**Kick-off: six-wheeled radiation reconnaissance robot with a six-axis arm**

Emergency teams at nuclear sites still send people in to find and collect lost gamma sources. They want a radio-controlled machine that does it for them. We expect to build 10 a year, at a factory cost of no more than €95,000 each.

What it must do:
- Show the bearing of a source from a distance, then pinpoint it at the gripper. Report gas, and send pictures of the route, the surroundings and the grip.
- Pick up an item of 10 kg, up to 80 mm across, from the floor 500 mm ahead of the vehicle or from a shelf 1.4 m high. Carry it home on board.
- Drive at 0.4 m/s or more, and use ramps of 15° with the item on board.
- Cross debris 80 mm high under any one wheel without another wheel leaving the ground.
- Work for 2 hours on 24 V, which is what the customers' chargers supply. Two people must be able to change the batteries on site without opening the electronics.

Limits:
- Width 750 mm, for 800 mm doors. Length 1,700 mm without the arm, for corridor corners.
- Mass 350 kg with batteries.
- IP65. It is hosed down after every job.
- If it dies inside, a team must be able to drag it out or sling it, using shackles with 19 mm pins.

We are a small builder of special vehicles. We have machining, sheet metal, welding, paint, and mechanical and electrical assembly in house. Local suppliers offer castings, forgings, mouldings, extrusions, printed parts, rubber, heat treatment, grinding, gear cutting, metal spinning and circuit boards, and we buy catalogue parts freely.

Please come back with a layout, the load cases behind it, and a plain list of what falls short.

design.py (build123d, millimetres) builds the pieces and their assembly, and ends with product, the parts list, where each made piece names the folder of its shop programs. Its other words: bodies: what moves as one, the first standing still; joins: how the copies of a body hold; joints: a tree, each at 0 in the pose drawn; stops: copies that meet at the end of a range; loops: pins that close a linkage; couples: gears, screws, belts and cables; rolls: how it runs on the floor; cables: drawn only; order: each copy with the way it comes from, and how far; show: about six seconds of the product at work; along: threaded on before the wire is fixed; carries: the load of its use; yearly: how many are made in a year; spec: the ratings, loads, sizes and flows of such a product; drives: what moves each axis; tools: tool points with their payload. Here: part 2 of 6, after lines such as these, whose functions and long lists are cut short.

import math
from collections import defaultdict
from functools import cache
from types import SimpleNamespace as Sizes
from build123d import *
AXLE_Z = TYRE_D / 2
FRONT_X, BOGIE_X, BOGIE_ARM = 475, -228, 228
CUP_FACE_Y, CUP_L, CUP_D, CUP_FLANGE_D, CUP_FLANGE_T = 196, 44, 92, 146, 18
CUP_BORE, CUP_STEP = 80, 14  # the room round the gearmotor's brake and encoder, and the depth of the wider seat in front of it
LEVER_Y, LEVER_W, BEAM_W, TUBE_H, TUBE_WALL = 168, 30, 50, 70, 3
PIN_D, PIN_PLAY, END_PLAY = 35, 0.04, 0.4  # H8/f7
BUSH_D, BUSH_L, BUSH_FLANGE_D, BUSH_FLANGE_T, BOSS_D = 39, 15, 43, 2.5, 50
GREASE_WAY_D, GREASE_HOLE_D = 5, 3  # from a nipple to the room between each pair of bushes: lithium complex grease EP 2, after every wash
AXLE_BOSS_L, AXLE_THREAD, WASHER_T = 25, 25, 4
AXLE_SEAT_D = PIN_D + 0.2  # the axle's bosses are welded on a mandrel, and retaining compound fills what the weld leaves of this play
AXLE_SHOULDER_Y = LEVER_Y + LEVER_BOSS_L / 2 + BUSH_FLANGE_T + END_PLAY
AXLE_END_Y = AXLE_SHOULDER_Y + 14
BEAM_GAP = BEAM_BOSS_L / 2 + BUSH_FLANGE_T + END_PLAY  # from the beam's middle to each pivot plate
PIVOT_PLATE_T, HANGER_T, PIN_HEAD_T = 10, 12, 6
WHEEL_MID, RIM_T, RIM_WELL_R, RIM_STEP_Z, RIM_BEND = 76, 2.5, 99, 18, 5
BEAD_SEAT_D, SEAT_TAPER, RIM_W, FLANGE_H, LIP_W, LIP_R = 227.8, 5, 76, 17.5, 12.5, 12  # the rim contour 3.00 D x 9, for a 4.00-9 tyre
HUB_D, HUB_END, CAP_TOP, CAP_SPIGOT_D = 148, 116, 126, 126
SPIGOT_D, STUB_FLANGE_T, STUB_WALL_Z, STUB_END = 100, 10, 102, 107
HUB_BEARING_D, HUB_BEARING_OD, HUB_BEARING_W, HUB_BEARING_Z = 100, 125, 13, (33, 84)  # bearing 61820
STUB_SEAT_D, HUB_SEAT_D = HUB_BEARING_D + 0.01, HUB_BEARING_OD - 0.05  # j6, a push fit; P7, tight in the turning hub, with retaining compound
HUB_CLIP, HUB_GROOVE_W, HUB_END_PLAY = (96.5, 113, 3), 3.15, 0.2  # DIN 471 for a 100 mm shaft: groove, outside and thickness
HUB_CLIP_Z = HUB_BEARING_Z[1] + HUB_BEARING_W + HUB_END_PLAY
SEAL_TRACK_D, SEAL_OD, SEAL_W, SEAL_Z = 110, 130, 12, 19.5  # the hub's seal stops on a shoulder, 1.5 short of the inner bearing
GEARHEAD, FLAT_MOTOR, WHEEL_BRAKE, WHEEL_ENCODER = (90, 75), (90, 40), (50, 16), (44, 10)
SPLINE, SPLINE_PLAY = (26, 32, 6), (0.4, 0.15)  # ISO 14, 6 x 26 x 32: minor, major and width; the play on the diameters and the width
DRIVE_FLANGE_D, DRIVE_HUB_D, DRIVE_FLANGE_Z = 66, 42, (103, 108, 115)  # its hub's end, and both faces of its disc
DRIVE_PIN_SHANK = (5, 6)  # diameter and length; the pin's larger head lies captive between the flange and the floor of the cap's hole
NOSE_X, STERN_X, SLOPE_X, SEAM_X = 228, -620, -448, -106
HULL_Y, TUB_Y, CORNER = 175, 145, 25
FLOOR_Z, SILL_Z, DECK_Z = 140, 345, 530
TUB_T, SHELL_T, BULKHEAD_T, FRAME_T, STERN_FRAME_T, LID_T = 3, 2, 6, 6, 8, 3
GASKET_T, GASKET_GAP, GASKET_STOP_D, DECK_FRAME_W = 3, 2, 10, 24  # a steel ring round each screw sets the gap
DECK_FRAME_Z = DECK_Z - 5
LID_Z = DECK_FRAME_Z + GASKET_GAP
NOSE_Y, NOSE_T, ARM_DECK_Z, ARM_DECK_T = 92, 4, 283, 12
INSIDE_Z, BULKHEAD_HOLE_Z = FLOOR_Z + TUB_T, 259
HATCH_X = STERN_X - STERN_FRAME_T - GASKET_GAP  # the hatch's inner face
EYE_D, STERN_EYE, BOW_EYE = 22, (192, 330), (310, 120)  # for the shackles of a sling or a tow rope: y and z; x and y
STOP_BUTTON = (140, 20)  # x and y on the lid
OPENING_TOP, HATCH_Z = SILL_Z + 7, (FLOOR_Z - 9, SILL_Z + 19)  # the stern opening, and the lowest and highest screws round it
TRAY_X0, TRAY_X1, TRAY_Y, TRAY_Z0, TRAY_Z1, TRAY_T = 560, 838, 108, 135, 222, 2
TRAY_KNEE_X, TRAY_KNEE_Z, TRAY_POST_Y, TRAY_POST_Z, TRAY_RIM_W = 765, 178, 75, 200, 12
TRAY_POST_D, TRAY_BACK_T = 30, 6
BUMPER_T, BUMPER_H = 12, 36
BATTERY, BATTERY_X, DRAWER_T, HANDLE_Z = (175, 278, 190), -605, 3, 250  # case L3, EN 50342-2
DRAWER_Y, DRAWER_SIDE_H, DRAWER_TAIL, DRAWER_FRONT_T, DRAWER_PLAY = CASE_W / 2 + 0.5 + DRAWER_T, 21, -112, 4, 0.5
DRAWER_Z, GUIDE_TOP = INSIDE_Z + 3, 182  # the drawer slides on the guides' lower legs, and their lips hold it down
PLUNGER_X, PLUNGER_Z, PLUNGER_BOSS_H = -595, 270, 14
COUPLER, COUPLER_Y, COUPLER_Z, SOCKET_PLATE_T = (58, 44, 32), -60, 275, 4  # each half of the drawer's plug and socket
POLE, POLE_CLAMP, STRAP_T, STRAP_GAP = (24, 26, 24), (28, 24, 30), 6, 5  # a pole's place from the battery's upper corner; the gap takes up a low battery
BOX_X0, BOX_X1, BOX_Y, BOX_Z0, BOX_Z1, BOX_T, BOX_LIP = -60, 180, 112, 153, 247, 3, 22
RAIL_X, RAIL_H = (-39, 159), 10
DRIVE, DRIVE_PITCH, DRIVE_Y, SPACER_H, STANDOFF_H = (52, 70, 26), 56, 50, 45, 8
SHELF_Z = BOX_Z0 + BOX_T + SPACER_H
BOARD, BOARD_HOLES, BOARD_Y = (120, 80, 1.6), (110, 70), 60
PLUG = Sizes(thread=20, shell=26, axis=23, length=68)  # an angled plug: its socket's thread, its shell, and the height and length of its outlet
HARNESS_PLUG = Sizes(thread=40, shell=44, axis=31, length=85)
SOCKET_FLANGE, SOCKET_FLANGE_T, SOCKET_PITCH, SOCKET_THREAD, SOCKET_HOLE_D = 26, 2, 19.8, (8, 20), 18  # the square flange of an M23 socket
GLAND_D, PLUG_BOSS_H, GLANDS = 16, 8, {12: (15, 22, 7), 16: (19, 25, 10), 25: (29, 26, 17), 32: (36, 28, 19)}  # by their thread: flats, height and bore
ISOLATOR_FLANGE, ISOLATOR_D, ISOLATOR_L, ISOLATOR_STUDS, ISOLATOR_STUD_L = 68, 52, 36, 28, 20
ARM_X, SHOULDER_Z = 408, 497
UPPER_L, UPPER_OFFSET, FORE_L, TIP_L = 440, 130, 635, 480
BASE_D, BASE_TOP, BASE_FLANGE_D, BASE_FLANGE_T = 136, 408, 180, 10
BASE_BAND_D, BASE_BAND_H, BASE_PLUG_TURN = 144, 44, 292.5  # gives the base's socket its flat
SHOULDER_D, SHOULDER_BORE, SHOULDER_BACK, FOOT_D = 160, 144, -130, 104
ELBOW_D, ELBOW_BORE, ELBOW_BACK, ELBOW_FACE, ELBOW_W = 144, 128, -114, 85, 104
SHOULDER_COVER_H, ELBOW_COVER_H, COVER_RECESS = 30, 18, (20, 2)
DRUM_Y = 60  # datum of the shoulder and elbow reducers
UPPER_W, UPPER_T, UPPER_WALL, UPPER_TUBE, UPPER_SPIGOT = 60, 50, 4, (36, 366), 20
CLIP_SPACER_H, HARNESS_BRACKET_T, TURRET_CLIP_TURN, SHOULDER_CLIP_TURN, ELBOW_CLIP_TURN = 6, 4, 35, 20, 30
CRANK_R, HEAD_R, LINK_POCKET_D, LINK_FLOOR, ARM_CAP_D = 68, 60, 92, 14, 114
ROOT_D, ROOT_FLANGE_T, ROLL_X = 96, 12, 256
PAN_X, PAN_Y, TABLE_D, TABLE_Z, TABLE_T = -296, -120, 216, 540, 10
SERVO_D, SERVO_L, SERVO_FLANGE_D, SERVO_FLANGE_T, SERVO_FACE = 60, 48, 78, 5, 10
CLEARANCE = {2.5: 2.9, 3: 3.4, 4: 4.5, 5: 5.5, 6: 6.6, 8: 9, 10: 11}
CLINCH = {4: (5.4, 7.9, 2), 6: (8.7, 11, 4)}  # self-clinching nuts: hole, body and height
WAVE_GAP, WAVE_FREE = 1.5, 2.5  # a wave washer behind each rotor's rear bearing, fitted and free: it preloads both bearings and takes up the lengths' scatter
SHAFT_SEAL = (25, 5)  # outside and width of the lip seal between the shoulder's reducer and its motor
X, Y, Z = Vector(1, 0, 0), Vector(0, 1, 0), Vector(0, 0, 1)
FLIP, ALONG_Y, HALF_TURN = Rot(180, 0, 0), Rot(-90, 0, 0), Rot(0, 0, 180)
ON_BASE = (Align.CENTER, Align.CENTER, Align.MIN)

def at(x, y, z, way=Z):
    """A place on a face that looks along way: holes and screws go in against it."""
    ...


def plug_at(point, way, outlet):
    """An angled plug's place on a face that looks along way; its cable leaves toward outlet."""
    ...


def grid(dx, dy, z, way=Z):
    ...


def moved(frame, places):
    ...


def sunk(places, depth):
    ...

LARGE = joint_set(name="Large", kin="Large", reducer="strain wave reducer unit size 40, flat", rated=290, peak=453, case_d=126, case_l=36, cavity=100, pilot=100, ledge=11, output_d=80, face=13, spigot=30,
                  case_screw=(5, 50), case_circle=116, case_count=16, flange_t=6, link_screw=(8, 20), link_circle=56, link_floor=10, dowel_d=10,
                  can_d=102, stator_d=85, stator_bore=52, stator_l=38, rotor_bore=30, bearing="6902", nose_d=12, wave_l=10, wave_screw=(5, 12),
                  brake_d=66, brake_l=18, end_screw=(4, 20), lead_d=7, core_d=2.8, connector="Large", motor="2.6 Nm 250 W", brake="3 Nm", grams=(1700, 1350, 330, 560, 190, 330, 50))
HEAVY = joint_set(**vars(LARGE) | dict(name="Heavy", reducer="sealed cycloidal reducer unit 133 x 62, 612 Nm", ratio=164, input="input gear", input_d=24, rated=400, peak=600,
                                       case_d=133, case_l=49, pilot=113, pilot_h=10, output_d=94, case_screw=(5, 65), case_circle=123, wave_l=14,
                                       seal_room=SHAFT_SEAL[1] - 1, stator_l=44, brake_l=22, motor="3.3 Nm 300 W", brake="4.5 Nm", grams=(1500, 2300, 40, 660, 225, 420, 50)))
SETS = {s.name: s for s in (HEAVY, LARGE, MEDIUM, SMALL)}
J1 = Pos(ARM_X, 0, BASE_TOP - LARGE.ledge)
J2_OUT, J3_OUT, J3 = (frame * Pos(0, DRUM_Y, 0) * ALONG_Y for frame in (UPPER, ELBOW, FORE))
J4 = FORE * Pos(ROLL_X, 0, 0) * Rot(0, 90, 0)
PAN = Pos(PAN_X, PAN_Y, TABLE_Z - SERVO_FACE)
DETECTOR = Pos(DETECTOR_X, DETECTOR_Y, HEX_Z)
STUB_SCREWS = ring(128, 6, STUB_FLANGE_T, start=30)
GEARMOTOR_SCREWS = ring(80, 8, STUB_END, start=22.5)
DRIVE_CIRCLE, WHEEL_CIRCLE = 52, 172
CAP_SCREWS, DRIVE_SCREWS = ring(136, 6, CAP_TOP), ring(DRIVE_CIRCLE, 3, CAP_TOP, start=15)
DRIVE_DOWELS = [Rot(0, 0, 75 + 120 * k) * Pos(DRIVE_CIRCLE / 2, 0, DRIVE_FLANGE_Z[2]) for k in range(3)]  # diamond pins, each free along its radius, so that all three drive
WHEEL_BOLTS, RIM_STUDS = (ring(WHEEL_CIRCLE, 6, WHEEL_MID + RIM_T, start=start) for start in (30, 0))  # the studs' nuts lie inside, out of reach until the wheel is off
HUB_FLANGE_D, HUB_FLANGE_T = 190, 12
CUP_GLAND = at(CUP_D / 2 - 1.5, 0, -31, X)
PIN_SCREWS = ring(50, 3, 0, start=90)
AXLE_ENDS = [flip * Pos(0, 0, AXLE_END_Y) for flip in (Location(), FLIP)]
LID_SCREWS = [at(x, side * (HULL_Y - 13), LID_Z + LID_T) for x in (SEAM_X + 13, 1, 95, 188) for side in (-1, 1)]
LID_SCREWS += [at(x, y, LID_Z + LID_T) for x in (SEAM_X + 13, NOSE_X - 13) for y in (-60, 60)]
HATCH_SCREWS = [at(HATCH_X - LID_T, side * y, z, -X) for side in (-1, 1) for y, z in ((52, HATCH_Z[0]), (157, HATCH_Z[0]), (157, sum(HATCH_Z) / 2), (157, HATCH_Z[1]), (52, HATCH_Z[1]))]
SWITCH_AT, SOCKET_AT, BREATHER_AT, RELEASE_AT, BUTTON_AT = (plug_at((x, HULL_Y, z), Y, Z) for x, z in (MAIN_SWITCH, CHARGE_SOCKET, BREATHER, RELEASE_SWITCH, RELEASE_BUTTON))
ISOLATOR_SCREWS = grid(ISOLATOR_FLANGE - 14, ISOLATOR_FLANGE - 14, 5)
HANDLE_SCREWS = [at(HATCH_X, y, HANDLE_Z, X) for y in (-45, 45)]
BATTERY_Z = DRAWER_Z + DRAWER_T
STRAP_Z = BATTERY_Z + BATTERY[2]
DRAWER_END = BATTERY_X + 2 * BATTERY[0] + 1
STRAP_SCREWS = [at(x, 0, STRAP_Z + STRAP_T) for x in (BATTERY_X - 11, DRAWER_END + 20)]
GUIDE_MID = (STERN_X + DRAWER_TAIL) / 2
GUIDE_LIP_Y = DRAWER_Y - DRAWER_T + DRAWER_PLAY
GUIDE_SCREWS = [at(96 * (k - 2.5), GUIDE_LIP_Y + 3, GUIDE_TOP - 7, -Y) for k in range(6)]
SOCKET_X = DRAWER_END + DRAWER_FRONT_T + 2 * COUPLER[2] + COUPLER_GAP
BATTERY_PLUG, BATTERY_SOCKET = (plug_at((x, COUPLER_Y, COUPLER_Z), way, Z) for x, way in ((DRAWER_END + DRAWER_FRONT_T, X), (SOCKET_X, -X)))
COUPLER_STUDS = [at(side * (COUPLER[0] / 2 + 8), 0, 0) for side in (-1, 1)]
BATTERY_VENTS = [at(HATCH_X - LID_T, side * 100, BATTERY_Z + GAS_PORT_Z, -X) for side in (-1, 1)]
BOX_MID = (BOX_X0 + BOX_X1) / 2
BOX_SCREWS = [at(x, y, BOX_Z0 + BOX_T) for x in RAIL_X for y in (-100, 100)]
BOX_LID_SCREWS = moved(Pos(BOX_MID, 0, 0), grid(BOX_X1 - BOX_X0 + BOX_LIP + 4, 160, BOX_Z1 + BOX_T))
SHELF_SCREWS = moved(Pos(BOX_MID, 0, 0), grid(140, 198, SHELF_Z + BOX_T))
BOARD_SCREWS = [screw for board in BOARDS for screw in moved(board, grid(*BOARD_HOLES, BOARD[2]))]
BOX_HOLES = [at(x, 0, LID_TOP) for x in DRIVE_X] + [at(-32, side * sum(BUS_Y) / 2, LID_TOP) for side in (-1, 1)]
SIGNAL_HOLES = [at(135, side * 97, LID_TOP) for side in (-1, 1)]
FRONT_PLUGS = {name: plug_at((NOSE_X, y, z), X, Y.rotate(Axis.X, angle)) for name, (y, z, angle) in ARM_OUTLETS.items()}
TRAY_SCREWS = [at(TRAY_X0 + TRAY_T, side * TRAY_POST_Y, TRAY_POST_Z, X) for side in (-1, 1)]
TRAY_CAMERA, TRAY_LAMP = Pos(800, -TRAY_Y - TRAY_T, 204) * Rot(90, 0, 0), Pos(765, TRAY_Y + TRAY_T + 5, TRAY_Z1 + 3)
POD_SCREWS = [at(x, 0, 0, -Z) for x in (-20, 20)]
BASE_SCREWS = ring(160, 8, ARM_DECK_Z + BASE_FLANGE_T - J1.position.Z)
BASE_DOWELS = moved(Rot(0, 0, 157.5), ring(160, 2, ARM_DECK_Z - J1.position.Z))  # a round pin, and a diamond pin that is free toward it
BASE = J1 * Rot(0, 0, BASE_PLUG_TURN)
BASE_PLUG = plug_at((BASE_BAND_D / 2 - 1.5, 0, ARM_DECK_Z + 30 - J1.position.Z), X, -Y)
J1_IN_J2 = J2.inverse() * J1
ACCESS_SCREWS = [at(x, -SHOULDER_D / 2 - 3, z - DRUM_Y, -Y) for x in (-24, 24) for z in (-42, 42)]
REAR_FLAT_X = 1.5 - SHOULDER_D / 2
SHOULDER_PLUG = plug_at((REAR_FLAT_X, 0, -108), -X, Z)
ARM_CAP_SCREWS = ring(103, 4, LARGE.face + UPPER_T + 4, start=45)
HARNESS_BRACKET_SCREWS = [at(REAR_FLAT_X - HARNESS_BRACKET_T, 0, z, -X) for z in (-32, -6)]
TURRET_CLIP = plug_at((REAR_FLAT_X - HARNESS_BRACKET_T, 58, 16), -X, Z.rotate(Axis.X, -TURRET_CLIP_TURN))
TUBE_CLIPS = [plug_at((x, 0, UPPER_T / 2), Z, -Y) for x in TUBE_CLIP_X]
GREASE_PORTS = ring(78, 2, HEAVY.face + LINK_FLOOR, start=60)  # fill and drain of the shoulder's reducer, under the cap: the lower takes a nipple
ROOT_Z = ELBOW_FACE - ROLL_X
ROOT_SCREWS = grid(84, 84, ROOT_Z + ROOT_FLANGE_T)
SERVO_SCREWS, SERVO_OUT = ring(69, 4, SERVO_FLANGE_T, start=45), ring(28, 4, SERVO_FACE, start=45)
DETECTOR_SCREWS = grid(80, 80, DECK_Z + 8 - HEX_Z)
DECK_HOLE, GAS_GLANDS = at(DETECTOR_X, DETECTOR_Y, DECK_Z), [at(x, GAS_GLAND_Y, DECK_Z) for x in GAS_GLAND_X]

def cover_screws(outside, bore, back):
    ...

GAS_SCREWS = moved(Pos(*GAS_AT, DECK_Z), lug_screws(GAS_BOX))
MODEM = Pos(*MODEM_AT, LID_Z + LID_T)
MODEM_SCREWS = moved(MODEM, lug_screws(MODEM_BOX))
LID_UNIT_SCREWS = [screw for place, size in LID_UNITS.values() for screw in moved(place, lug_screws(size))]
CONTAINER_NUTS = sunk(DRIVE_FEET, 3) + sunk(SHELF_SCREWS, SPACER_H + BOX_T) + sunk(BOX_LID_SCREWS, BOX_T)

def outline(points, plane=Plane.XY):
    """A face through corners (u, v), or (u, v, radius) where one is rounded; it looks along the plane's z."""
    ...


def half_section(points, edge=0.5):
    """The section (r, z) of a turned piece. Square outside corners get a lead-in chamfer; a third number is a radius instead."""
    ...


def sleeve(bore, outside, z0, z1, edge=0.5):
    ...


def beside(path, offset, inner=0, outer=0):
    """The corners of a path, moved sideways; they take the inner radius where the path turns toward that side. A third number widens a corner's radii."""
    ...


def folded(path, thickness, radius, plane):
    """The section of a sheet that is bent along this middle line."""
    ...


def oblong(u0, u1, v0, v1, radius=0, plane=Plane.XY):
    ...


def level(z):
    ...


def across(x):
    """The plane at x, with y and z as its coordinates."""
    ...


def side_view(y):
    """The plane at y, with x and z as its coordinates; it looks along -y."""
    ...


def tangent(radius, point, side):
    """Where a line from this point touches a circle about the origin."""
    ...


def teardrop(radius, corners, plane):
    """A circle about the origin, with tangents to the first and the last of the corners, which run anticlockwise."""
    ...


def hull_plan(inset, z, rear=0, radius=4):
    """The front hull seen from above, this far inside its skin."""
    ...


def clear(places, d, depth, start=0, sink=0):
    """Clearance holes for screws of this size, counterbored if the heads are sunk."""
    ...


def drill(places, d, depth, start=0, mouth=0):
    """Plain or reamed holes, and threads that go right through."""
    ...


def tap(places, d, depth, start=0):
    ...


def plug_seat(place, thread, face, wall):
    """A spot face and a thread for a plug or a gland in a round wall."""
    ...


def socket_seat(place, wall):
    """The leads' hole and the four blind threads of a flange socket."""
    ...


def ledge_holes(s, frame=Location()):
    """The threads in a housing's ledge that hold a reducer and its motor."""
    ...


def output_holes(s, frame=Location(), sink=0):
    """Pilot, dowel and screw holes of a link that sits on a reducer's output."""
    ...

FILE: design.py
def make_deck_doubler():
    top = DECK_Z - SHELL_T
    with BuildPart() as part:  # gives the deck units their threads
        extrude(oblong(PAN_X - 50, SEAM_X - FRAME_T, 5 - HULL_Y, HULL_Y - 5, 3, level(top)), -FRAME_T)
        extrude(oblong(PAN_X + 60, SEAM_X - 25, 30 - HULL_Y, 5, 15, level(top)), -FRAME_T, mode=Mode.SUBTRACT)
        drill([PAN], SERVO_D + 1, FRAME_T, SHELL_T)
        drill([DECK_HOLE], 24, FRAME_T, SHELL_T)
        drill(moved(PAN, SERVO_SCREWS), 4, FRAME_T, SERVO_FLANGE_T + SHELL_T)
        drill(moved(DETECTOR, DETECTOR_SCREWS), 6, FRAME_T, 8 + SHELL_T)
        drill(GAS_SCREWS, 4, FRAME_T, 3 + SHELL_T)
    return part.part


def make_seam_rib():
    y, top, low = HULL_Y - SHELL_T, DECK_Z - SHELL_T, DECK_FRAME_Z - FRAME_T - 11
    with BuildPart() as part:  # shuts the step between the rear shell and the deck frame from wall to wall; both are welded to it from below
        extrude(outline([(-y, low), (y, low), (y, top, 2), (-y, top, 2)], across(SEAM_X)), -FRAME_T)
    return part.part


STERN_SLOPE = Pos(SLOPE_X, 0, DECK_Z - SHELL_T) * Rot(0, -45, 0)


def make_stern_plate():
    length, y = (SLOPE_X - STERN_X) * math.sqrt(2), HULL_Y - SHELL_T
    with BuildPart() as part:
        extrude(outline([(-length, -y), (-3, -y), (0, 3 - y), (0, y - 3), (-3, y), (-length, y)]), -SHELL_T)
    return part.part


def stern_opening(x, thickness):
    extrude(oblong(TUB_T - TUB_Y, TUB_Y - TUB_T, INSIDE_Z, OPENING_TOP, 1, across(x)), -thickness, mode=Mode.SUBTRACT)


def make_stern_frame():
    y, z, r = *STERN_EYE, 20
    half = [(HULL_Y, HATCH_Z[0] - 11, 8), (HULL_Y, z - 2 * r, 8), (y + r, z - r, 16), (y + r, z + r, 16), (HULL_Y, HATCH_Z[1] + 11, 8)]
    with BuildPart() as part:  # with a lifting and towing eye at each side
        extrude(outline(half + [(-u, v, radius) for u, v, radius in half[::-1]], across(STERN_X)), -STERN_FRAME_T)
        stern_opening(STERN_X, STERN_FRAME_T)
        drill([at(STERN_X, side * y, z, X) for side in (-1, 1)], EYE_D, STERN_FRAME_T)
        drill(HATCH_SCREWS, 6, STERN_FRAME_T, LID_T + GASKET_GAP)
    return part.part


def make_hatch_gasket():
    x = HATCH_X + (GASKET_GAP + GASKET_T) / 2
    with BuildPart() as part:  # closed-cell EPDM sponge, squeezed by a third
        extrude(oblong(5 - HULL_Y, HULL_Y - 5, HATCH_Z[0] - 9, HATCH_Z[1] + 9, 8, across(x)), -GASKET_T)
        stern_opening(x, GASKET_T)
        drill(HATCH_SCREWS, 0.97 * GASKET_STOP_D, LID_T + 2 * GASKET_T)
    return part.part


def make_hatch():
    with BuildPart() as part:  # the drawer's own rear wall, tacked to it in the hull: the gasket's steel rings stop the drawer, and the ten screws lock it
        extrude(oblong(4 - HULL_Y, HULL_Y - 4, HATCH_Z[0] - 10, HATCH_Z[1] + 10, 8, across(HATCH_X)), -LID_T)
        clear(HATCH_SCREWS, 6, LID_T)
        clear(HANDLE_SCREWS, 8, LID_T)
        drill(BATTERY_VENTS, 12.5, LID_T)
    return part.part


def make_front_shell():
    x, y, c = NOSE_X - SHELL_T / 2, HULL_Y - SHELL_T / 2, CORNER - SHELL_T / 2 * (2 - math.sqrt(2))
    path = [(SEAM_X, -y), (x - c, -y), (x, c - y), (x, y - c), (x - c, y), (SEAM_X, y)]
    with BuildPart() as part:
        extrude(folded(path, SHELL_T, 2, level(SILL_Z)), DECK_FRAME_Z - SILL_Z)
        for places, d in (([FRONT_PLUGS["harness"]], HARNESS_PLUG.thread), ([FRONT_PLUGS["base"], FRONT_PLUGS["shoulder"]], PLUG.thread), ([SWITCH_AT], ISOLATOR_D),
                          ([SOCKET_AT, RELEASE_AT, BUTTON_AT], 22), ([BREATHER_AT], 12)):
            drill(places, d + 0.5, SHELL_T)
        drill(moved(SWITCH_AT, ISOLATOR_SCREWS), CLINCH[4][0], SHELL_T, 5)
    return part.part


def make_deck_frame():
    with BuildPart() as part:
        extrude(hull_plan(SHELL_T, DECK_FRAME_Z, radius=2.5), -FRAME_T)
        extrude(hull_plan(DECK_FRAME_W, DECK_FRAME_Z, DECK_FRAME_W - 2), -FRAME_T, mode=Mode.SUBTRACT)
        drill(LID_SCREWS, 6, FRAME_T, LID_T + GASKET_GAP)
    return part.part


def make_lid_gasket():
    top = LID_Z + (GASKET_T - GASKET_GAP) / 2
    with BuildPart() as part:  # closed-cell EPDM sponge, squeezed by a third
        extrude(hull_plan(1, top, 1), -GASKET_T)
        extrude(hull_plan(DECK_FRAME_W, top, DECK_FRAME_W - 2), -GASKET_T, mode=Mode.SUBTRACT)
        drill(LID_SCREWS, 0.97 * GASKET_STOP_D, LID_T + 2 * GASKET_T)
    return part.part


def make_deck_lid():
    with BuildPart() as part:
        extrude(hull_plan(0, LID_Z, 1), LID_T)
        clear(LID_SCREWS, 6, LID_T)
        drill([at(*STOP_BUTTON, LID_Z + LID_T), MODEM], 22.5, LID_T)
        drill(MODEM_SCREWS, CLINCH[4][0], LID_T, 3)
    return part.part


def make_battery_drawer():
    low, y, side = DRAWER_Z + DRAWER_T / 2, DRAWER_Y - DRAWER_T / 2, DRAWER_Z + DRAWER_SIDE_H
    with BuildPart() as part:  # its tail stays under the guides' lips when it is drawn out to its stops
        extrude(folded([(-y, side), (-y, low), (y, low), (y, side)], DRAWER_T, 3, across(HATCH_X)), DRAWER_TAIL - HATCH_X)
        extrude(outline([(DRAWER_TAIL - 8, side), (DRAWER_TAIL, side), (DRAWER_TAIL, side - 4)], Plane.XZ), DRAWER_Y, both=True, mode=Mode.SUBTRACT)  # lead-in
        extrude(oblong(DRAWER_TAIL - 60, DRAWER_TAIL - 25, -55, 55, 17, level(DRAWER_Z)), DRAWER_T, mode=Mode.SUBTRACT)  # for the second man's hand
    return part.part


def make_strap_lug():
    with BuildPart() as part:  # on the hatch: the batteries' rear stop, and the strap's thread
        extrude(outline([(HATCH_X, -65), (BATTERY_X - 0.5, -65, 5), (BATTERY_X - 0.5, 65, 5), (HATCH_X, 65)], level(STRAP_Z - STRAP_GAP)), -STRAP_T)
        drill(STRAP_SCREWS[:1], 6, STRAP_T, STRAP_T + STRAP_GAP)
    return part.part


def make_drawer_front():
    x, top, ear = DRAWER_END + DRAWER_FRONT_T / 2, STRAP_Z - STRAP_GAP - DRAWER_FRONT_T / 2, TUB_Y - TUB_T - 2
    low, high = PLUNGER_Z - 25, PLUNGER_Z + 30
    half = [(118, BATTERY_Z), (118, low, 4), (ear, low, 4), (ear, high, 4), (20, high, 8), (20, top - 10)]
    with BuildPart() as part:  # its ears meet the plungers when the drawer is out; its lug and the hatch's end under the strap, which so clamps the batteries
        extrude(outline(half + [(-u, v, *radius) for u, v, *radius in half[::-1]], across(DRAWER_END)), DRAWER_FRONT_T)
        extrude(folded([(x, top - 10), (x, top), (STRAP_SCREWS[1].position.X + 11, top)], DRAWER_FRONT_T, 4, Plane.XZ), 20, both=True)
        drill(STRAP_SCREWS[1:], CLINCH[6][0], DRAWER_FRONT_T, STRAP_T + STRAP_GAP)
        drill(moved(BATTERY_PLUG, COUPLER_STUDS), 6, DRAWER_FRONT_T)
    return part.part


def make_socket_plate():
    y = TUB_Y - TUB_T
    with BuildPart() as part:
        extrude(oblong(-y, y, COUPLER_Z - 30, COUPLER_Z + 30, 0, across(SOCKET_X)), SOCKET_PLATE_T)
        drill(moved(BATTERY_SOCKET, COUPLER_STUDS), 6, SOCKET_PLATE_T)
    return part.part


def make_threaded_boss(height):
    with BuildPart() as part:  # for a gland or a plunger
        revolve(sleeve(0, GLAND_D + 8, 0, height), Axis.Z)
        drill([at(0, 0, height)], GLAND_D, height)
    return part.part


def make_battery_strap():
    with BuildPart() as part:  # a hold-down bar: its screws are drawn to 1.5 Nm, and stay by their thread locker
        extrude(oblong(STRAP_SCREWS[0].position.X - 10, STRAP_SCREWS[1].position.X + 10, -20, 20, 5, level(STRAP_Z)), STRAP_T)
        clear(STRAP_SCREWS, 6, STRAP_T)
    return part.part


def make_battery_guide():
    wall, web, lip, relief = TUB_Y - TUB_T, DRAWER_Y + DRAWER_PLAY, DRAWER_Z + DRAWER_SIDE_H + DRAWER_PLAY, 3
    section = [(wall - 20, INSIDE_Z), (wall - relief, INSIDE_Z), (wall - relief, INSIDE_Z + relief), (wall, INSIDE_Z + relief), (wall, GUIDE_TOP),
               (GUIDE_LIP_Y, GUIDE_TOP), (GUIDE_LIP_Y, lip), (web, lip), (web, DRAWER_Z), (wall - 20, DRAWER_Z)]
    with BuildPart() as part:  # a runner in each corner of the tub
        extrude(outline(section, Plane.YZ), DRAWER_TAIL - GUIDE_MID, both=True)
        clear(sunk(GUIDE_SCREWS, -3), 4, wall - GUIDE_LIP_Y, sink=3)
    return part.part


def make_container_rail():
    with BuildPart() as part:
        Box(20, 2 * BOX_Y, RAIL_H, align=ON_BASE)
        drill([at(0, screw.position.Y, RAIL_H) for screw in BOX_SCREWS[:2]], 6, RAIL_H)
    return part.part


def make_container():
    half, flat = BOX_T / 2, 2 * BOX_T
    top, low = BOX_Z1 - half, BOX_Z0 + half
    ends = [(BOX_X0 - BOX_LIP, top), (BOX_X0 + half, top), (BOX_X0 + half, low), (BOX_X1 - half, low), (BOX_X1 - half, top), (BOX_X1 + BOX_LIP, top)]
    sides = [(half - BOX_Y, BOX_Z1), (half - BOX_Y, low), (BOX_Y - half, low), (BOX_Y - half, BOX_Z1)]
    with BuildPart() as part:
        extrude(folded(ends, BOX_T, 3, Plane.XZ), BOX_Y - flat - 1, both=True)
        extrude(folded(sides, BOX_T, 3, across(BOX_X0 + flat + 1)), BOX_X1 - BOX_X0 - 2 * flat - 2)
        clear(BOX_SCREWS, 6, BOX_T)
        drill(CONTAINER_NUTS, CLINCH[4][0], BOX_T)
    return part.part


def make_shelf():
    with BuildPart() as part:
        extrude(oblong(BOX_MID - 78, BOX_MID + 78, 6 - BOX_Y, BOX_Y - 6, 6, level(SHELF_Z)), BOX_T)
        for x0, x1 in ((-100, -66), (-47, 47), (66, 100)):  # for the motors' cables
            extrude(oblong(BOX_MID + x0, BOX_MID + x1, -17, 17, 5, level(SHELF_Z)), BOX_T, mode=Mode.SUBTRACT)
        clear(SHELF_SCREWS, 4, BOX_T)
        drill(BOARD_SCREWS, 4.2, BOX_T, BOARD[2] + STANDOFF_H)
    return part.part


def make_container_lid():
    with BuildPart() as part:
        extrude(oblong(BOX_X0 - BOX_LIP, BOX_X1 + BOX_LIP, -BOX_Y, BOX_Y, 6, level(BOX_Z1)), BOX_T)
        clear(BOX_LID_SCREWS, 4, BOX_T)
        drill(BOX_HOLES, 44, BOX_T)
        drill(SIGNAL_HOLES, 20, BOX_T)
        drill(LID_UNIT_SCREWS, CLINCH[4][0], BOX_T, 3)
    return part.part


def make_board():
    with BuildPart() as part:  # the controller and the supply board share this outline
        Box(*BOARD, align=ON_BASE)
        drill(grid(*BOARD_HOLES, BOARD[2]), 3.2, BOARD[2])
    return part.part


# Suspension

def grease_way(place, depth, radius):
    """A nipple's thread in a pin's end, the way down its axis, and a level hole out to the journal, where the load is least."""
    tap([place], 6, 8)
    drill([place], GREASE_WAY_D, depth + 4)
    drill([place * at(radius, 0, -depth, X)], GREASE_HOLE_D, radius)


def make_axle_boss():
    with BuildPart() as part:
        revolve(sleeve(AXLE_SEAT_D, BOSS_D, -AXLE_BOSS_L, 0), Axis.Z)
        drill([at(BOSS_D / 2, 0, -16, X)], 8, 10)
    return part.part


def make_bogie_axle():
    r, thread, y = (PIN_D - PIN_PLAY) / 2, AXLE_THREAD / 2, AXLE_SHOULDER_Y
    half = [(0, AXLE_END_Y), (thread, AXLE_END_Y), (thread, y + 3.5), (thread - 1.2, y + 3.5, 0.6), (thread - 1.2, y, 0.6), (r, y)]
    with BuildPart() as part:  # M25 x 1.5 at both ends
        revolve(half_section(half + [(u, -v, *radius) for u, v, *radius in half[::-1]], 1), Axis.Z)
        for end in AXLE_ENDS:
            grease_way(end, AXLE_END_Y - LEVER_Y, r)
    return part.part


def make_thrust_washer():
    with BuildPart() as part:
        revolve(sleeve(AXLE_THREAD + 0.5, BOSS_D, 0, WASHER_T), Axis.Z)
    return part.part


def make_beam_pin():
    r, relief, end = (PIN_D - PIN_PLAY) / 2, -PIN_HEAD_T - 3.5, -PIN_HEAD_T - HANGER_T - 2 * BEAM_GAP - PIVOT_PLATE_T - 2
    with BuildPart() as part:
        revolve(half_section([(0, 0), (33, 0), (33, -PIN_HEAD_T), (r - 1, -PIN_HEAD_T, 0.6), (r - 1, relief, 0.6), (r, relief), (r, end), (0, end)], 1), Axis.Z)
        clear(PIN_SCREWS, 6, PIN_HEAD_T)
        grease_way(Location(), PIN_HEAD_T + HANGER_T + BEAM_GAP, r)
    return part.part


def make_pivot_bush():
    r, bore = (BUSH_D + 0.06) / 2, (PIN_D + 0.05) / 2
    with BuildPart() as part:  # its bore closes to 35 H8 as it is pressed in
        revolve(half_section([(bore, BUSH_FLANGE_T), (BUSH_FLANGE_D / 2, BUSH_FLANGE_T), (BUSH_FLANGE_D / 2, 0), (r, 0), (r, -BUSH_L), (bore, -BUSH_L)]), Axis.Z)
    return part.part


def make_pivot_boss(length):
    with BuildPart() as part:
        revolve(sleeve(BUSH_D, BOSS_D, -length / 2, length / 2), Axis.Z)
    return part.part


def box_tube(width, height, wall, length):
    """A rectangular hollow section along x, its height along y."""
    extrude(oblong(-height / 2, height / 2, -width / 2, width / 2, 2 * wall, Plane.YZ), length / 2, both=True)
    extrude(oblong(wall - height / 2, height / 2 - wall, wall - width / 2, width / 2 - wall, wall, Plane.YZ), length / 2, both=True, mode=Mode.SUBTRACT)


LEVER_L, BEAM_L, LEVER_HOLE_X = 2 * (BOGIE_ARM - 32), 2 * (CUP_FACE_Y - CUP_L), -90
LEVER_HOLE = plug_at((LEVER_HOLE_X, TUBE_H / 2, 0), Y, X)


def make_lever_tube(side):
    step = LEVER_Y + LEVER_W / 2 - CUP_FACE_Y + CUP_FLANGE_T
    with BuildPart() as part:  # its outer wall butts on the rims of the cups' flanges, so that every seam lies open to the torch
        box_tube(LEVER_W, TUBE_H, TUBE_WALL, LEVER_L)
        drill([at(0, 0, LEVER_W / 2)], BOSS_D + 0.2, LEVER_W)
        drill([at(x, 0, LEVER_W / 2) for x in (-BOGIE_ARM, BOGIE_ARM)], CUP_D + 0.2, LEVER_W)
        drill([at(x, 0, -side * LEVER_W / 2, -side * Z) for x in (-BOGIE_ARM, BOGIE_ARM)], CUP_FLANGE_D + 0.2, step)
        drill([LEVER_HOLE], GLAND_D + 1, TUBE_WALL)  # for the rear wheel's cable
    return part.part


def make_beam_tube():
    with BuildPart() as part:
        box_tube(BEAM_W, TUBE_H, TUBE_WALL, BEAM_L)
        drill([at(0, 0, BEAM_W / 2)], BOSS_D + 0.2, BEAM_W)
        drill([at(side * TRAY_POST_Y, TRAY_POST_Z - AXLE_Z, BEAM_W / 2) for side in (-1, 1)], TRAY_POST_D + 0.2, BEAM_W)
        drill([at(x, -TUBE_H / 2, 0, -Y) for x in (-120, 120)], 5, TUBE_WALL)  # vents
    return part.part


def make_drive_cup():
    outside = [(CUP_FLANGE_D / 2, 0), (CUP_FLANGE_D / 2, -CUP_FLANGE_T), (CUP_D / 2, -CUP_FLANGE_T), (CUP_D / 2, -CUP_L), (0, -CUP_L)]
    inside = [(0, 4 - CUP_L), (CUP_BORE / 2, 4 - CUP_L), (CUP_BORE / 2, -CUP_STEP), (SPIGOT_D / 2, -CUP_STEP), (SPIGOT_D / 2, 0)]
    with BuildPart() as part:
        revolve(half_section(outside + inside), Axis.Z)
        tap(STUB_SCREWS, 8, 12, STUB_FLANGE_T)
        plug_seat(CUP_GLAND, GLAND_D, GLAND_D + 7, 8)
    return part.part


# Wheel

def make_stub_axle():
    seat, track, pilot, bore = STUB_SEAT_D / 2, SEAL_TRACK_D / 2, (GEARHEAD[0] + 0.1) / 2, GEARHEAD[0] / 2 + 1
    groove, lip = HUB_CLIP[0] / 2, HUB_CLIP_Z + HUB_CLIP[2]
    outside = [*o_ring_spigot(SPIGOT_D, 0, -1)[::-1], (CUP_FLANGE_D / 2, 0), (CUP_FLANGE_D / 2, STUB_FLANGE_T), (track, STUB_FLANGE_T), (track, HUB_BEARING_Z[0]), (seat, HUB_BEARING_Z[0]),
               (seat, lip - HUB_GROOVE_W, 0), (groove, lip - HUB_GROOVE_W), (groove, lip), (seat, lip, 0), (seat, STUB_END)]
    inside = [(32, STUB_END), (32, STUB_WALL_Z), (pilot, STUB_WALL_Z), (pilot, STUB_WALL_Z - 10), (bore, STUB_WALL_Z - 14), (bore, -7)]
    with BuildPart() as part:  # hollow, for the gearmotor; a circlip at its end keeps the hub on
        revolve(half_section(outside + inside), Axis.Z)
        clear(STUB_SCREWS, 8, STUB_FLANGE_T)
        clear(GEARMOTOR_SCREWS, 5, STUB_END - STUB_WALL_Z)
    return part.part

def make_hub():
    seat, barrel, flange, inner, outer = HUB_SEAT_D / 2, SEAL_OD / 2 + 6, WHEEL_MID - RIM_T, HUB_BEARING_Z[0] + HUB_BEARING_W, HUB_BEARING_Z[1]
    outside = [(barrel, SEAL_Z), (barrel, flange - HUB_FLANGE_T), (HUB_FLANGE_D / 2, flange - HUB_FLANGE_T), (HUB_FLANGE_D / 2, flange), (HUB_D / 2, flange), (HUB_D / 2, HUB_END)]
    inside = [(CAP_SPIGOT_D / 2, HUB_END), (CAP_SPIGOT_D / 2, outer + HUB_BEARING_W + 2), (seat, outer + HUB_BEARING_W), (seat, outer), (seat - 3, outer), (seat - 3, inner), (seat, inner),
              (seat, SEAL_Z + SEAL_W), (SEAL_OD / 2, SEAL_Z + SEAL_W), (SEAL_OD / 2, SEAL_Z)]
    with BuildPart() as part:
        revolve(half_section(outside + inside), Axis.Z)
        drill(WHEEL_BOLTS, 8, HUB_FLANGE_T, 2 * RIM_T)
        for rim_stud in RIM_STUDS:  # room for the rim's nuts
            turn = math.degrees(math.atan2(rim_stud.position.Y, rim_stud.position.X))
            extrude(Rot(0, 0, turn) * oblong(WHEEL_CIRCLE / 2 - 9, HUB_FLANGE_D / 2 + 10, -9, 9, 8.5, level(flange)), -HUB_FLANGE_T, mode=Mode.SUBTRACT)
        tap(CAP_SCREWS, 5, 10, CAP_TOP - HUB_END)
    return part.part


def o_ring_spigot(bore, z, way):
    """The corners of a spigot 7 long, from its root to its tip, with the groove of a 2 mm O-ring."""
    r = (bore - 0.1) / 2
    return [(r, z), (r, z + way * 2.1), (bore / 2 - 1.6, z + way * 2.1), (bore / 2 - 1.6, z + way * 4.9), (r, z + way * 4.9), (r, z + way * 7)]


def make_hub_cap():
    floor, pilot, recess = DRIVE_FLANGE_Z[2], (DRIVE_FLANGE_D + 0.1) / 2, CAP_SPIGOT_D / 2 - 5
    with BuildPart() as part:  # takes the drive flange's torque to the hub
        revolve(half_section([(0, CAP_TOP - 1), (11, CAP_TOP - 1), (12, CAP_TOP), (HUB_D / 2 - 1, CAP_TOP), (HUB_D / 2, CAP_TOP - 1), (HUB_D / 2, HUB_END), *o_ring_spigot(CAP_SPIGOT_D, HUB_END, -1),
                              (recess, HUB_END - 7), (recess, floor - 2), (pilot, floor - 2), (pilot, floor), (0, floor)]), Axis.Z)
        clear(CAP_SCREWS, 5, CAP_TOP - HUB_END, sink=5.5)
        clear(DRIVE_SCREWS, 6, CAP_TOP - floor, sink=5.5)
        for d, depth in ((6, 6), (5.8, 7.5)):  # the driving dowels' blind holes, reamed
            drill([dowel * FLIP for dowel in DRIVE_DOWELS], d, depth)
    return part.part


def spline_corners():
    """The outline of the broach that cuts the drive flange's six keyways."""
    major, width = SPLINE[1] + SPLINE_PLAY[0], SPLINE[2] + SPLINE_PLAY[1]
    keyway = [(SPLINE[0] / 3, -width / 2), (major / 2, -width / 2), (major / 2, width / 2), (SPLINE[0] / 3, width / 2)]
    return [tuple(Vector(*corner).rotate(Axis.Z, 60 * k))[:2] for k in range(6) for corner in keyway]


def make_drive_flange():
    bore, (end, back, face) = (SPLINE[0] + SPLINE_PLAY[0]) / 2, DRIVE_FLANGE_Z
    with BuildPart() as part:  # slides on the gearmotor's greased spline, with 1 mm of end float or more each way: the gearmotor carries torque only
        revolve(half_section([(bore, end), (DRIVE_HUB_D / 2, end), (DRIVE_HUB_D / 2, back), (DRIVE_FLANGE_D / 2, back), (DRIVE_FLANGE_D / 2, face), (bore, face)], 1), Axis.Z)
        extrude(outline(spline_corners(), level(end)), face - end, mode=Mode.SUBTRACT)
        drill(DRIVE_SCREWS, 6, face - back, CAP_TOP - face)
        drill(DRIVE_DOWELS, DRIVE_PIN_SHANK[0] - 0.01, face - back)
    return part.part


def rim_line():
    """The middle line of a rim half's wall, from the hub outward; z = 0 is the wheel's middle."""
    half, taper = RIM_T / 2, math.tan(math.radians(SEAT_TAPER))
    heel, flange = BEAD_SEAT_D / 2 - half, RIM_W / 2 + half
    seat = [(heel - (RIM_W / 2 - z) * taper, z) for z in (RIM_STEP_Z, flange)]
    lip = [(heel + FLANGE_H - LIP_W * taper, flange, LIP_R - RIM_T - RIM_BEND), (heel + FLANGE_H, flange + LIP_W)]
    return [(HUB_D / 2 + 0.2, half), (RIM_WELL_R, half), *seat, *lip]


def valve_seat():
    """The middle of the cone between the rim's web and its bead seat, on the open side."""
    a, b = (Vector(r, 0, z) for r, z in rim_line()[1:3])
    return at(*(a + b) / 2, (b - a).cross(Y).normalized()) * Pos(0, 0, RIM_T / 2)


def make_rim_half(outer):
    with BuildPart() as part:  # two halves hold the tyre's beads; the studs' heads are pressed flush into the outer one
        revolve(folded(rim_line(), RIM_T, RIM_BEND, Plane.XZ), Axis.Z)
        clear(sunk(WHEEL_BOLTS, WHEEL_MID), 8, RIM_T)
        drill(sunk(RIM_STUDS, WHEEL_MID), 6 if outer else CLEARANCE[6], RIM_T)
        if outer:
            drill([valve_seat()], 8.5, RIM_T + 2, -1)
    return part.part


# Sample tray

def tray_line(inset):
    return [(x, z) for x, z, _ in beside([(TRAY_X0, TRAY_Z1), (TRAY_X0, TRAY_Z0), (TRAY_KNEE_X, TRAY_Z0), (TRAY_X1, TRAY_KNEE_Z), (TRAY_X1, TRAY_Z1)], inset)]


def make_tray_floor():
    with BuildPart() as part:
        extrude(folded(tray_line(TRAY_T / 2), TRAY_T, 2, Plane.XZ), TRAY_Y, both=True)
        clear(TRAY_SCREWS, 10, TRAY_T)
    return part.part


def make_tray_side(camera):
    corners = tray_line(0)
    with BuildPart() as part:
        extrude(outline([corners[0], *[(x, z, 4) for x, z in corners[1:-1]], corners[-1]], Plane.XZ), TRAY_T)
        if camera:
            clear(moved(Pos(0, TRAY_Y, 0) * TRAY_CAMERA, POD_SCREWS), 4, TRAY_T, -TRAY_T)
    return part.part


def make_tray_rim():
    with BuildPart() as part:
        extrude(oblong(TRAY_X0 - 4, TRAY_X1 + TRAY_RIM_W - 4, -TRAY_Y - TRAY_RIM_W, TRAY_Y + TRAY_RIM_W, 8, level(TRAY_Z1)), 3)
        extrude(oblong(TRAY_X0 + 4, TRAY_X1 - 4, 2 - TRAY_Y, TRAY_Y - 2, 3, level(TRAY_Z1)), 3, mode=Mode.SUBTRACT)
        clear(moved(TRAY_LAMP, POD_SCREWS), 4, 3, -3)
    return part.part


def make_tray_post():
    length = TRAY_X0 - TRAY_BACK_T - FRONT_X + BEAM_W / 2
    with BuildPart() as part:  # welded into both walls of the beam
        revolve(sleeve(0, TRAY_POST_D, -length, 0), Axis.Z)
        tap([at(0, 0, 0)], 10, 16)
    return part.part


def make_tray_back():
    with BuildPart() as part:  # takes the tray's moment from its sides to the posts
        extrude(oblong(-TRAY_Y - TRAY_T, TRAY_Y + TRAY_T, TRAY_Z1 - 62, TRAY_Z1, 3, across(TRAY_X0)), -TRAY_BACK_T)
        clear(TRAY_SCREWS, 10, TRAY_BACK_T, TRAY_T)
    return part.part


def make_bumper():
    with BuildPart() as part:
        extrude(outline([(TRAY_X1, TRAY_Z1), (TRAY_X1, TRAY_Z1 - BUMPER_H), (TRAY_X1 + BUMPER_T, TRAY_Z1 - BUMPER_H, 6), (TRAY_X1 + BUMPER_T, TRAY_Z1, 3)], Plane.XZ), TRAY_Y, both=True)
    return part.part


# Motor packs

def make_motor_can(size):
    s = SETS[size]
    spigot, flange, seat = (s.cavity - 0.04) / 2, s.case_z - s.flange_t, (s.stator_d + 0.06) / 2
    outside = [(spigot, s.case_z + 2), (spigot, s.case_z), (s.case_d / 2, s.case_z), (s.case_d / 2, flange), (s.can_d / 2, flange), (s.can_d / 2, s.can_z)]
    shoulder, web, seal_z = s.front_z + s.bearing_w, s.bearing_d / 2 - 1.5, s.case_z + 2 - SHAFT_SEAL[1]
    inside = [(seat, s.can_z), (seat, s.wall_z - 1), (seat - 2, s.wall_z - 1), (seat - 2, s.wall_z), (s.seat_r, s.wall_z), (s.seat_r, shoulder)]
    if s.seal_room:
        inside += [(web - 2, shoulder), (web - 2, seal_z), (SHAFT_SEAL[0] / 2, seal_z), (SHAFT_SEAL[0] / 2, s.case_z + 2)]
    else:
        inside += [(web, shoulder), (web, s.case_z + 2)]
    with BuildPart() as part:
        revolve(half_section(outside + inside), Axis.Z)
        clear(s.case_screws, s.case_screw[0], s.flange_t)
        tap(s.end_screws, s.end_screw[0], s.end_screw[1] - s.bearing_w - 1, s.bearing_w + 3)
    return part.part


def make_end_shield(size):
    s = SETS[size]
    spigot, floor, bore, hub = s.stator_d / 2, s.rear_z - WAVE_GAP, s.bore / 2 + 1, s.rear_z + s.bearing_w
    with BuildPart() as part:
        revolve(half_section([(spigot, s.can_z + 2), (spigot, s.can_z), (s.can_d / 2, s.can_z), (s.can_d / 2, s.shield_z), (bore, s.shield_z), (bore, floor), (s.seat_r, floor), (s.seat_r, hub),
                              (s.seat_r + 2, hub), (s.seat_r + 2, s.can_z + 2)]), Axis.Z)
        clear(s.end_screws, s.end_screw[0], s.bearing_w, 3)
        drill([at(s.lead_r, 0, s.can_z + 2)], s.lead_d, s.bearing_w + 2)
    return part.part


def flat_at(s):
    """How far the shaft's driving flats lie from its axis."""
    return s.nose_d / 2 - s.nose_d / 12


def make_rotor_shaft(size):
    s = SETS[size]
    nose, journal, seat, front, rear = s.nose_d / 2, s.journal_d / 2, (s.rotor_bore - 0.04) / 2, s.front_z, s.rear_z + s.bearing_w
    steps = [(nose, s.nose_z, s.case_z + 4), (journal, s.case_z + 4, front), (journal + 1, front, s.wall_z - 1), (seat + 2, s.wall_z - 1, s.wall_z - 3),
             (seat, s.wall_z - 3, rear + 2), (journal + 1, rear + 2, rear), (journal, rear, s.shield_z + 1), (nose, s.shield_z + 1, s.shield_z - 9), (1.98, s.shield_z - 9, s.brake_z - 7)]
    with BuildPart() as part:  # flats drive the wave generator and the brake
        revolve(half_section([(0, s.nose_z), *[(r, z) for r, *ends in steps for z in ends], (0, s.brake_z - 7)], 0.3), Axis.Z)
        for z0, z1 in ((s.case_z + 4, s.nose_z), (s.shield_z - 9, s.shield_z - 1)):
            extrude(oblong(flat_at(s), nose + 1, -nose, nose, 0, level(z0)), z1 - z0, mode=Mode.SUBTRACT)
        tap([at(0, 0, s.nose_z)], s.wave_screw[0], s.wave_screw[1] - 1)
    return part.part


# Arm

def make_base_drum():
    s, foot = LARGE, ARM_DECK_Z - J1.position.Z
    with BuildPart() as part:
        revolve(half_section([(s.pilot / 2, s.ledge), (BASE_D / 2 - 2, s.ledge), (BASE_D / 2, s.ledge - 2), (BASE_D / 2, foot + BASE_BAND_H + 4), (BASE_BAND_D / 2, foot + BASE_BAND_H),
                              (BASE_BAND_D / 2, foot + BASE_FLANGE_T), (BASE_FLANGE_D / 2, foot + BASE_FLANGE_T), (BASE_FLANGE_D / 2, foot), (s.case_d / 2 + 1, foot), (s.case_d / 2 + 1, 0), (s.pilot / 2, 0)]), Axis.Z)
        ledge_holes(s)
        clear(moved(BASE.inverse() * J1, BASE_SCREWS), 8, BASE_FLANGE_T)
        drill(moved(BASE.inverse() * J1, BASE_DOWELS), 10, BASE_FLANGE_T, -BASE_FLANGE_T)
        extrude(oblong(-20, 20, BASE_PLUG.position.Z - SOCKET_FLANGE / 2 - 1, 0, 0, across(BASE_PLUG.position.X)), 2, mode=Mode.SUBTRACT)
        socket_seat(BASE_PLUG, 9)
    return part.part


def drum_section(s, outside, bore, back):
    return half_section([(s.pilot / 2, s.ledge), (outside / 2 - 3, s.ledge), (outside / 2, s.ledge - 3), (outside / 2, back), (bore / 2, back), (bore / 2, 0), (s.pilot / 2, 0)])


FOOT_Y = SHOULDER_Z - J1.position.Z - LARGE.face


def make_shoulder_housing():
    r, half = SHOULDER_D / 2, FOOT_D / 2
    band = level(-DRUM_Y - half)
    with BuildPart() as part:  # y points down, to the foot
        revolve(drum_section(HEAVY, SHOULDER_D, SHOULDER_BORE, SHOULDER_BACK), Axis.Z)
        extrude(outline([tangent(r, (half, r), -1), (half, r), (-half, r), tangent(r, (-half, r), 1), (-half, half + 3), (0, r - 4), (half, half + 3)], band), FOOT_D)
        extrude(outline([tangent(r, (-36, -r), -1), (-36, -r), (36, -r), tangent(r, (36, -r), 1), (36, 15 - r), (0, 4 - r), (-36, 15 - r)], band), FOOT_D)
        with Locations(at(0, r, -DRUM_Y, Y)):
            Cylinder(half - 2, FOOT_Y - r, align=ON_BASE)
        drill([at(0, 0, 0)], SHOULDER_BORE, -SHOULDER_BACK - 1)
        ledge_holes(HEAVY)
        tap(cover_screws(SHOULDER_D, SHOULDER_BORE, SHOULDER_BACK), 4, 10, 4)
        output_holes(LARGE, J1_IN_J2, sink=14)
        extrude(oblong(-32, 32, -36 - DRUM_Y, 36 - DRUM_Y, 12, side_view(-r)), -20, mode=Mode.SUBTRACT)  # the key's way to the foot's screws
        tap(ACCESS_SCREWS, 4, 6.5, 3)
        extrude(oblong(-20, 20, SHOULDER_PLUG.position.Z - SOCKET_FLANGE / 2 - 1, HEAVY.ledge - 5, 0, across(REAR_FLAT_X)), -2, mode=Mode.SUBTRACT)
        socket_seat(SHOULDER_PLUG, 9)
        drill(HARNESS_BRACKET_SCREWS, 5, 8, HARNESS_BRACKET_T)
    return part.part


def make_harness_bracket():
    corners = [(-13, -42, 6), (13, -42, 6), (13, -20, 10), (60, 0, 10), (84, 34, 5), (66, 46, 5), (44, 18, 10), (24, 4, 10), (-13, 4, 6)]
    with BuildPart() as part:  # holds the harness on the turret, well inside the front wheels
        extrude(outline(corners, across(REAR_FLAT_X)), -HARNESS_BRACKET_T)
        clear(HARNESS_BRACKET_SCREWS, 5, HARNESS_BRACKET_T)
        drill([TURRET_CLIP], 4, HARNESS_BRACKET_T)
    return part.part


def make_access_cover():
    with BuildPart() as part:
        extrude(oblong(-35, 35, -50 - DRUM_Y, 50 - DRUM_Y, 8, side_view(-SHOULDER_D / 2)), 3)
        clear(ACCESS_SCREWS, 4, 3)
    return part.part


def make_drum_cover(outside, bore, back, height):
    top, face = back - height, outside / 2 - 22
    with BuildPart() as part:
        revolve(half_section([(0, top), (face, top), (face, top + 5), (bore / 2 - 2, back - 4), (outside / 2, back - 4), (outside / 2, back), *o_ring_spigot(bore, back, 1),
                              (bore / 2 - 6, back + 7), (bore / 2 - 6, back - 3), (face - 4, top + 7), (0, top + 7)]), Axis.Z)
        revolve(sleeve(32, 2 * face - 14, top, top + 3, 0), Axis.Z, mode=Mode.SUBTRACT)  # the dish round the centre boss
        drill([at(0, 0, top, -Z)], *COVER_RECESS)
        clear(cover_screws(outside, bore, back), 4, 4)
    return part.part


ELBOW_CHIN = Vector(*tangent(ELBOW_D / 2, (ELBOW_FACE, ELBOW_W / 2), 1))  # where the nose's underside leaves the drum
ELBOW_SLOPE = ELBOW_CHIN.normalized().cross(Z)
ELBOW_PLUG = plug_at(ELBOW_CHIN + ELBOW_SLOPE * 25 + Z * (-DRUM_Y - 30), ELBOW_CHIN.normalized(), ELBOW_SLOPE)
ELBOW_PACK = Rot(0, 0, 45)
ELBOW_BROW = Vector(*tangent(ELBOW_D / 2, (ELBOW_FACE, -ELBOW_W / 2), -1))  # where its top does
BROW_SLOPE = Z.cross(ELBOW_BROW.normalized())
ELBOW_CLIP = plug_at(ELBOW_BROW + BROW_SLOPE * 10 + Z * (-DRUM_Y - 38), ELBOW_BROW.normalized(), -BROW_SLOPE) * Rot(0, 0, -ELBOW_CLIP_TURN)


def make_elbow_housing():
    half = ELBOW_W / 2
    frame = J3.inverse() * J4
    with BuildPart() as part:
        revolve(drum_section(LARGE, ELBOW_D, ELBOW_BORE, ELBOW_BACK), Axis.Z)
        corners = [(ELBOW_FACE, -half), (ELBOW_FACE, half)]
        nose = [tangent(ELBOW_D / 2, corners[0], -1), *corners, tangent(ELBOW_D / 2, corners[1], 1), (40, half + 3), (ELBOW_D / 2 - 4, 0), (40, -half - 3)]
        extrude(outline(nose, level(-DRUM_Y - half)), ELBOW_W)
        drill([at(0, 0, 0)], ELBOW_BORE, -ELBOW_BACK - 1)
        ledge_holes(LARGE)
        tap(cover_screws(ELBOW_D, ELBOW_BORE, ELBOW_BACK), 4, 10, 4)
        drill([frame * at(0, 0, ROOT_Z)], 92, 5, mouth=0.5)
        drill([frame * at(0, 0, ROOT_Z)], 72, 35)
        tap(moved(frame, ROOT_SCREWS), 8, 15, ROOT_FLANGE_T)
        socket_seat(ELBOW_PLUG, 20)
        drill([ELBOW_CLIP], 4, 10)
    return part.part


def link_end(face, spigot_at, way):
    """What both ends of the upper arm share: the hollow over the reducer's output, and the spigot for the tube."""
    s, mid = LARGE, LARGE.face + UPPER_T / 2
    extrude(face, UPPER_T, dir=Z)
    drill([at(0, 0, s.face + UPPER_T)], LINK_POCKET_D, UPPER_T - LINK_FLOOR, mouth=0.5)
    output_holes(s, sink=LINK_FLOOR - s.link_floor)
    tap(ARM_CAP_SCREWS, 4, 10, 4)
    w, t = UPPER_W / 2 - UPPER_WALL - 0.2, UPPER_T / 2 - UPPER_WALL - 0.2
    seat = Plane((*spigot_at, mid), x_dir=X, z_dir=way)
    extrude(oblong(-w, w, -t, t, UPPER_WALL, seat), UPPER_SPIGOT)
    extrude(oblong(4 - w, w - 4, 4 - t, t - 4, 7, seat.offset(UPPER_SPIGOT)), -30, mode=Mode.SUBTRACT)


def make_upper_crank():
    x0, x1, y = UPPER_OFFSET - UPPER_W / 2, UPPER_OFFSET + UPPER_W / 2, -UPPER_TUBE[0]
    with BuildPart() as part:  # the dog-leg lets the arm lie back over the deck
        link_end(teardrop(CRANK_R, [(x0 - 12, y, 10), (x1, y), (x1, y + 14)], level(LARGE.face)), (UPPER_OFFSET, y), -Y)
        drill(GREASE_PORTS, 6, LINK_FLOOR)
    return part.part


def make_upper_head():
    y = UPPER_L - UPPER_TUBE[1]
    with BuildPart() as part:
        link_end(teardrop(HEAD_R, [(UPPER_W / 2, y), (-UPPER_W / 2, y)], level(LARGE.face)), (0, y), Y)
    return part.part


def make_upper_tube():
    with BuildPart() as part:
        box_tube(UPPER_T, UPPER_W, UPPER_WALL, UPPER_TUBE[1] - UPPER_TUBE[0])
        drill(TUBE_CLIPS, 4, UPPER_WALL)  # they also vent the tube while it is welded
    return part.part


def make_arm_cap():
    z = LARGE.face + UPPER_T
    with BuildPart() as part:
        revolve(half_section([(0, z + 10), (16, z + 10), (16, z + 7), (44, z + 7), (46.5, z + 4), (ARM_CAP_D / 2, z + 4), (ARM_CAP_D / 2, z), *o_ring_spigot(LINK_POCKET_D, z, -1),
                              (41, z - 7), (41, z + 3), (0, z + 3)]), Axis.Z)
        clear(ARM_CAP_SCREWS, 4, 4)
    return part.part
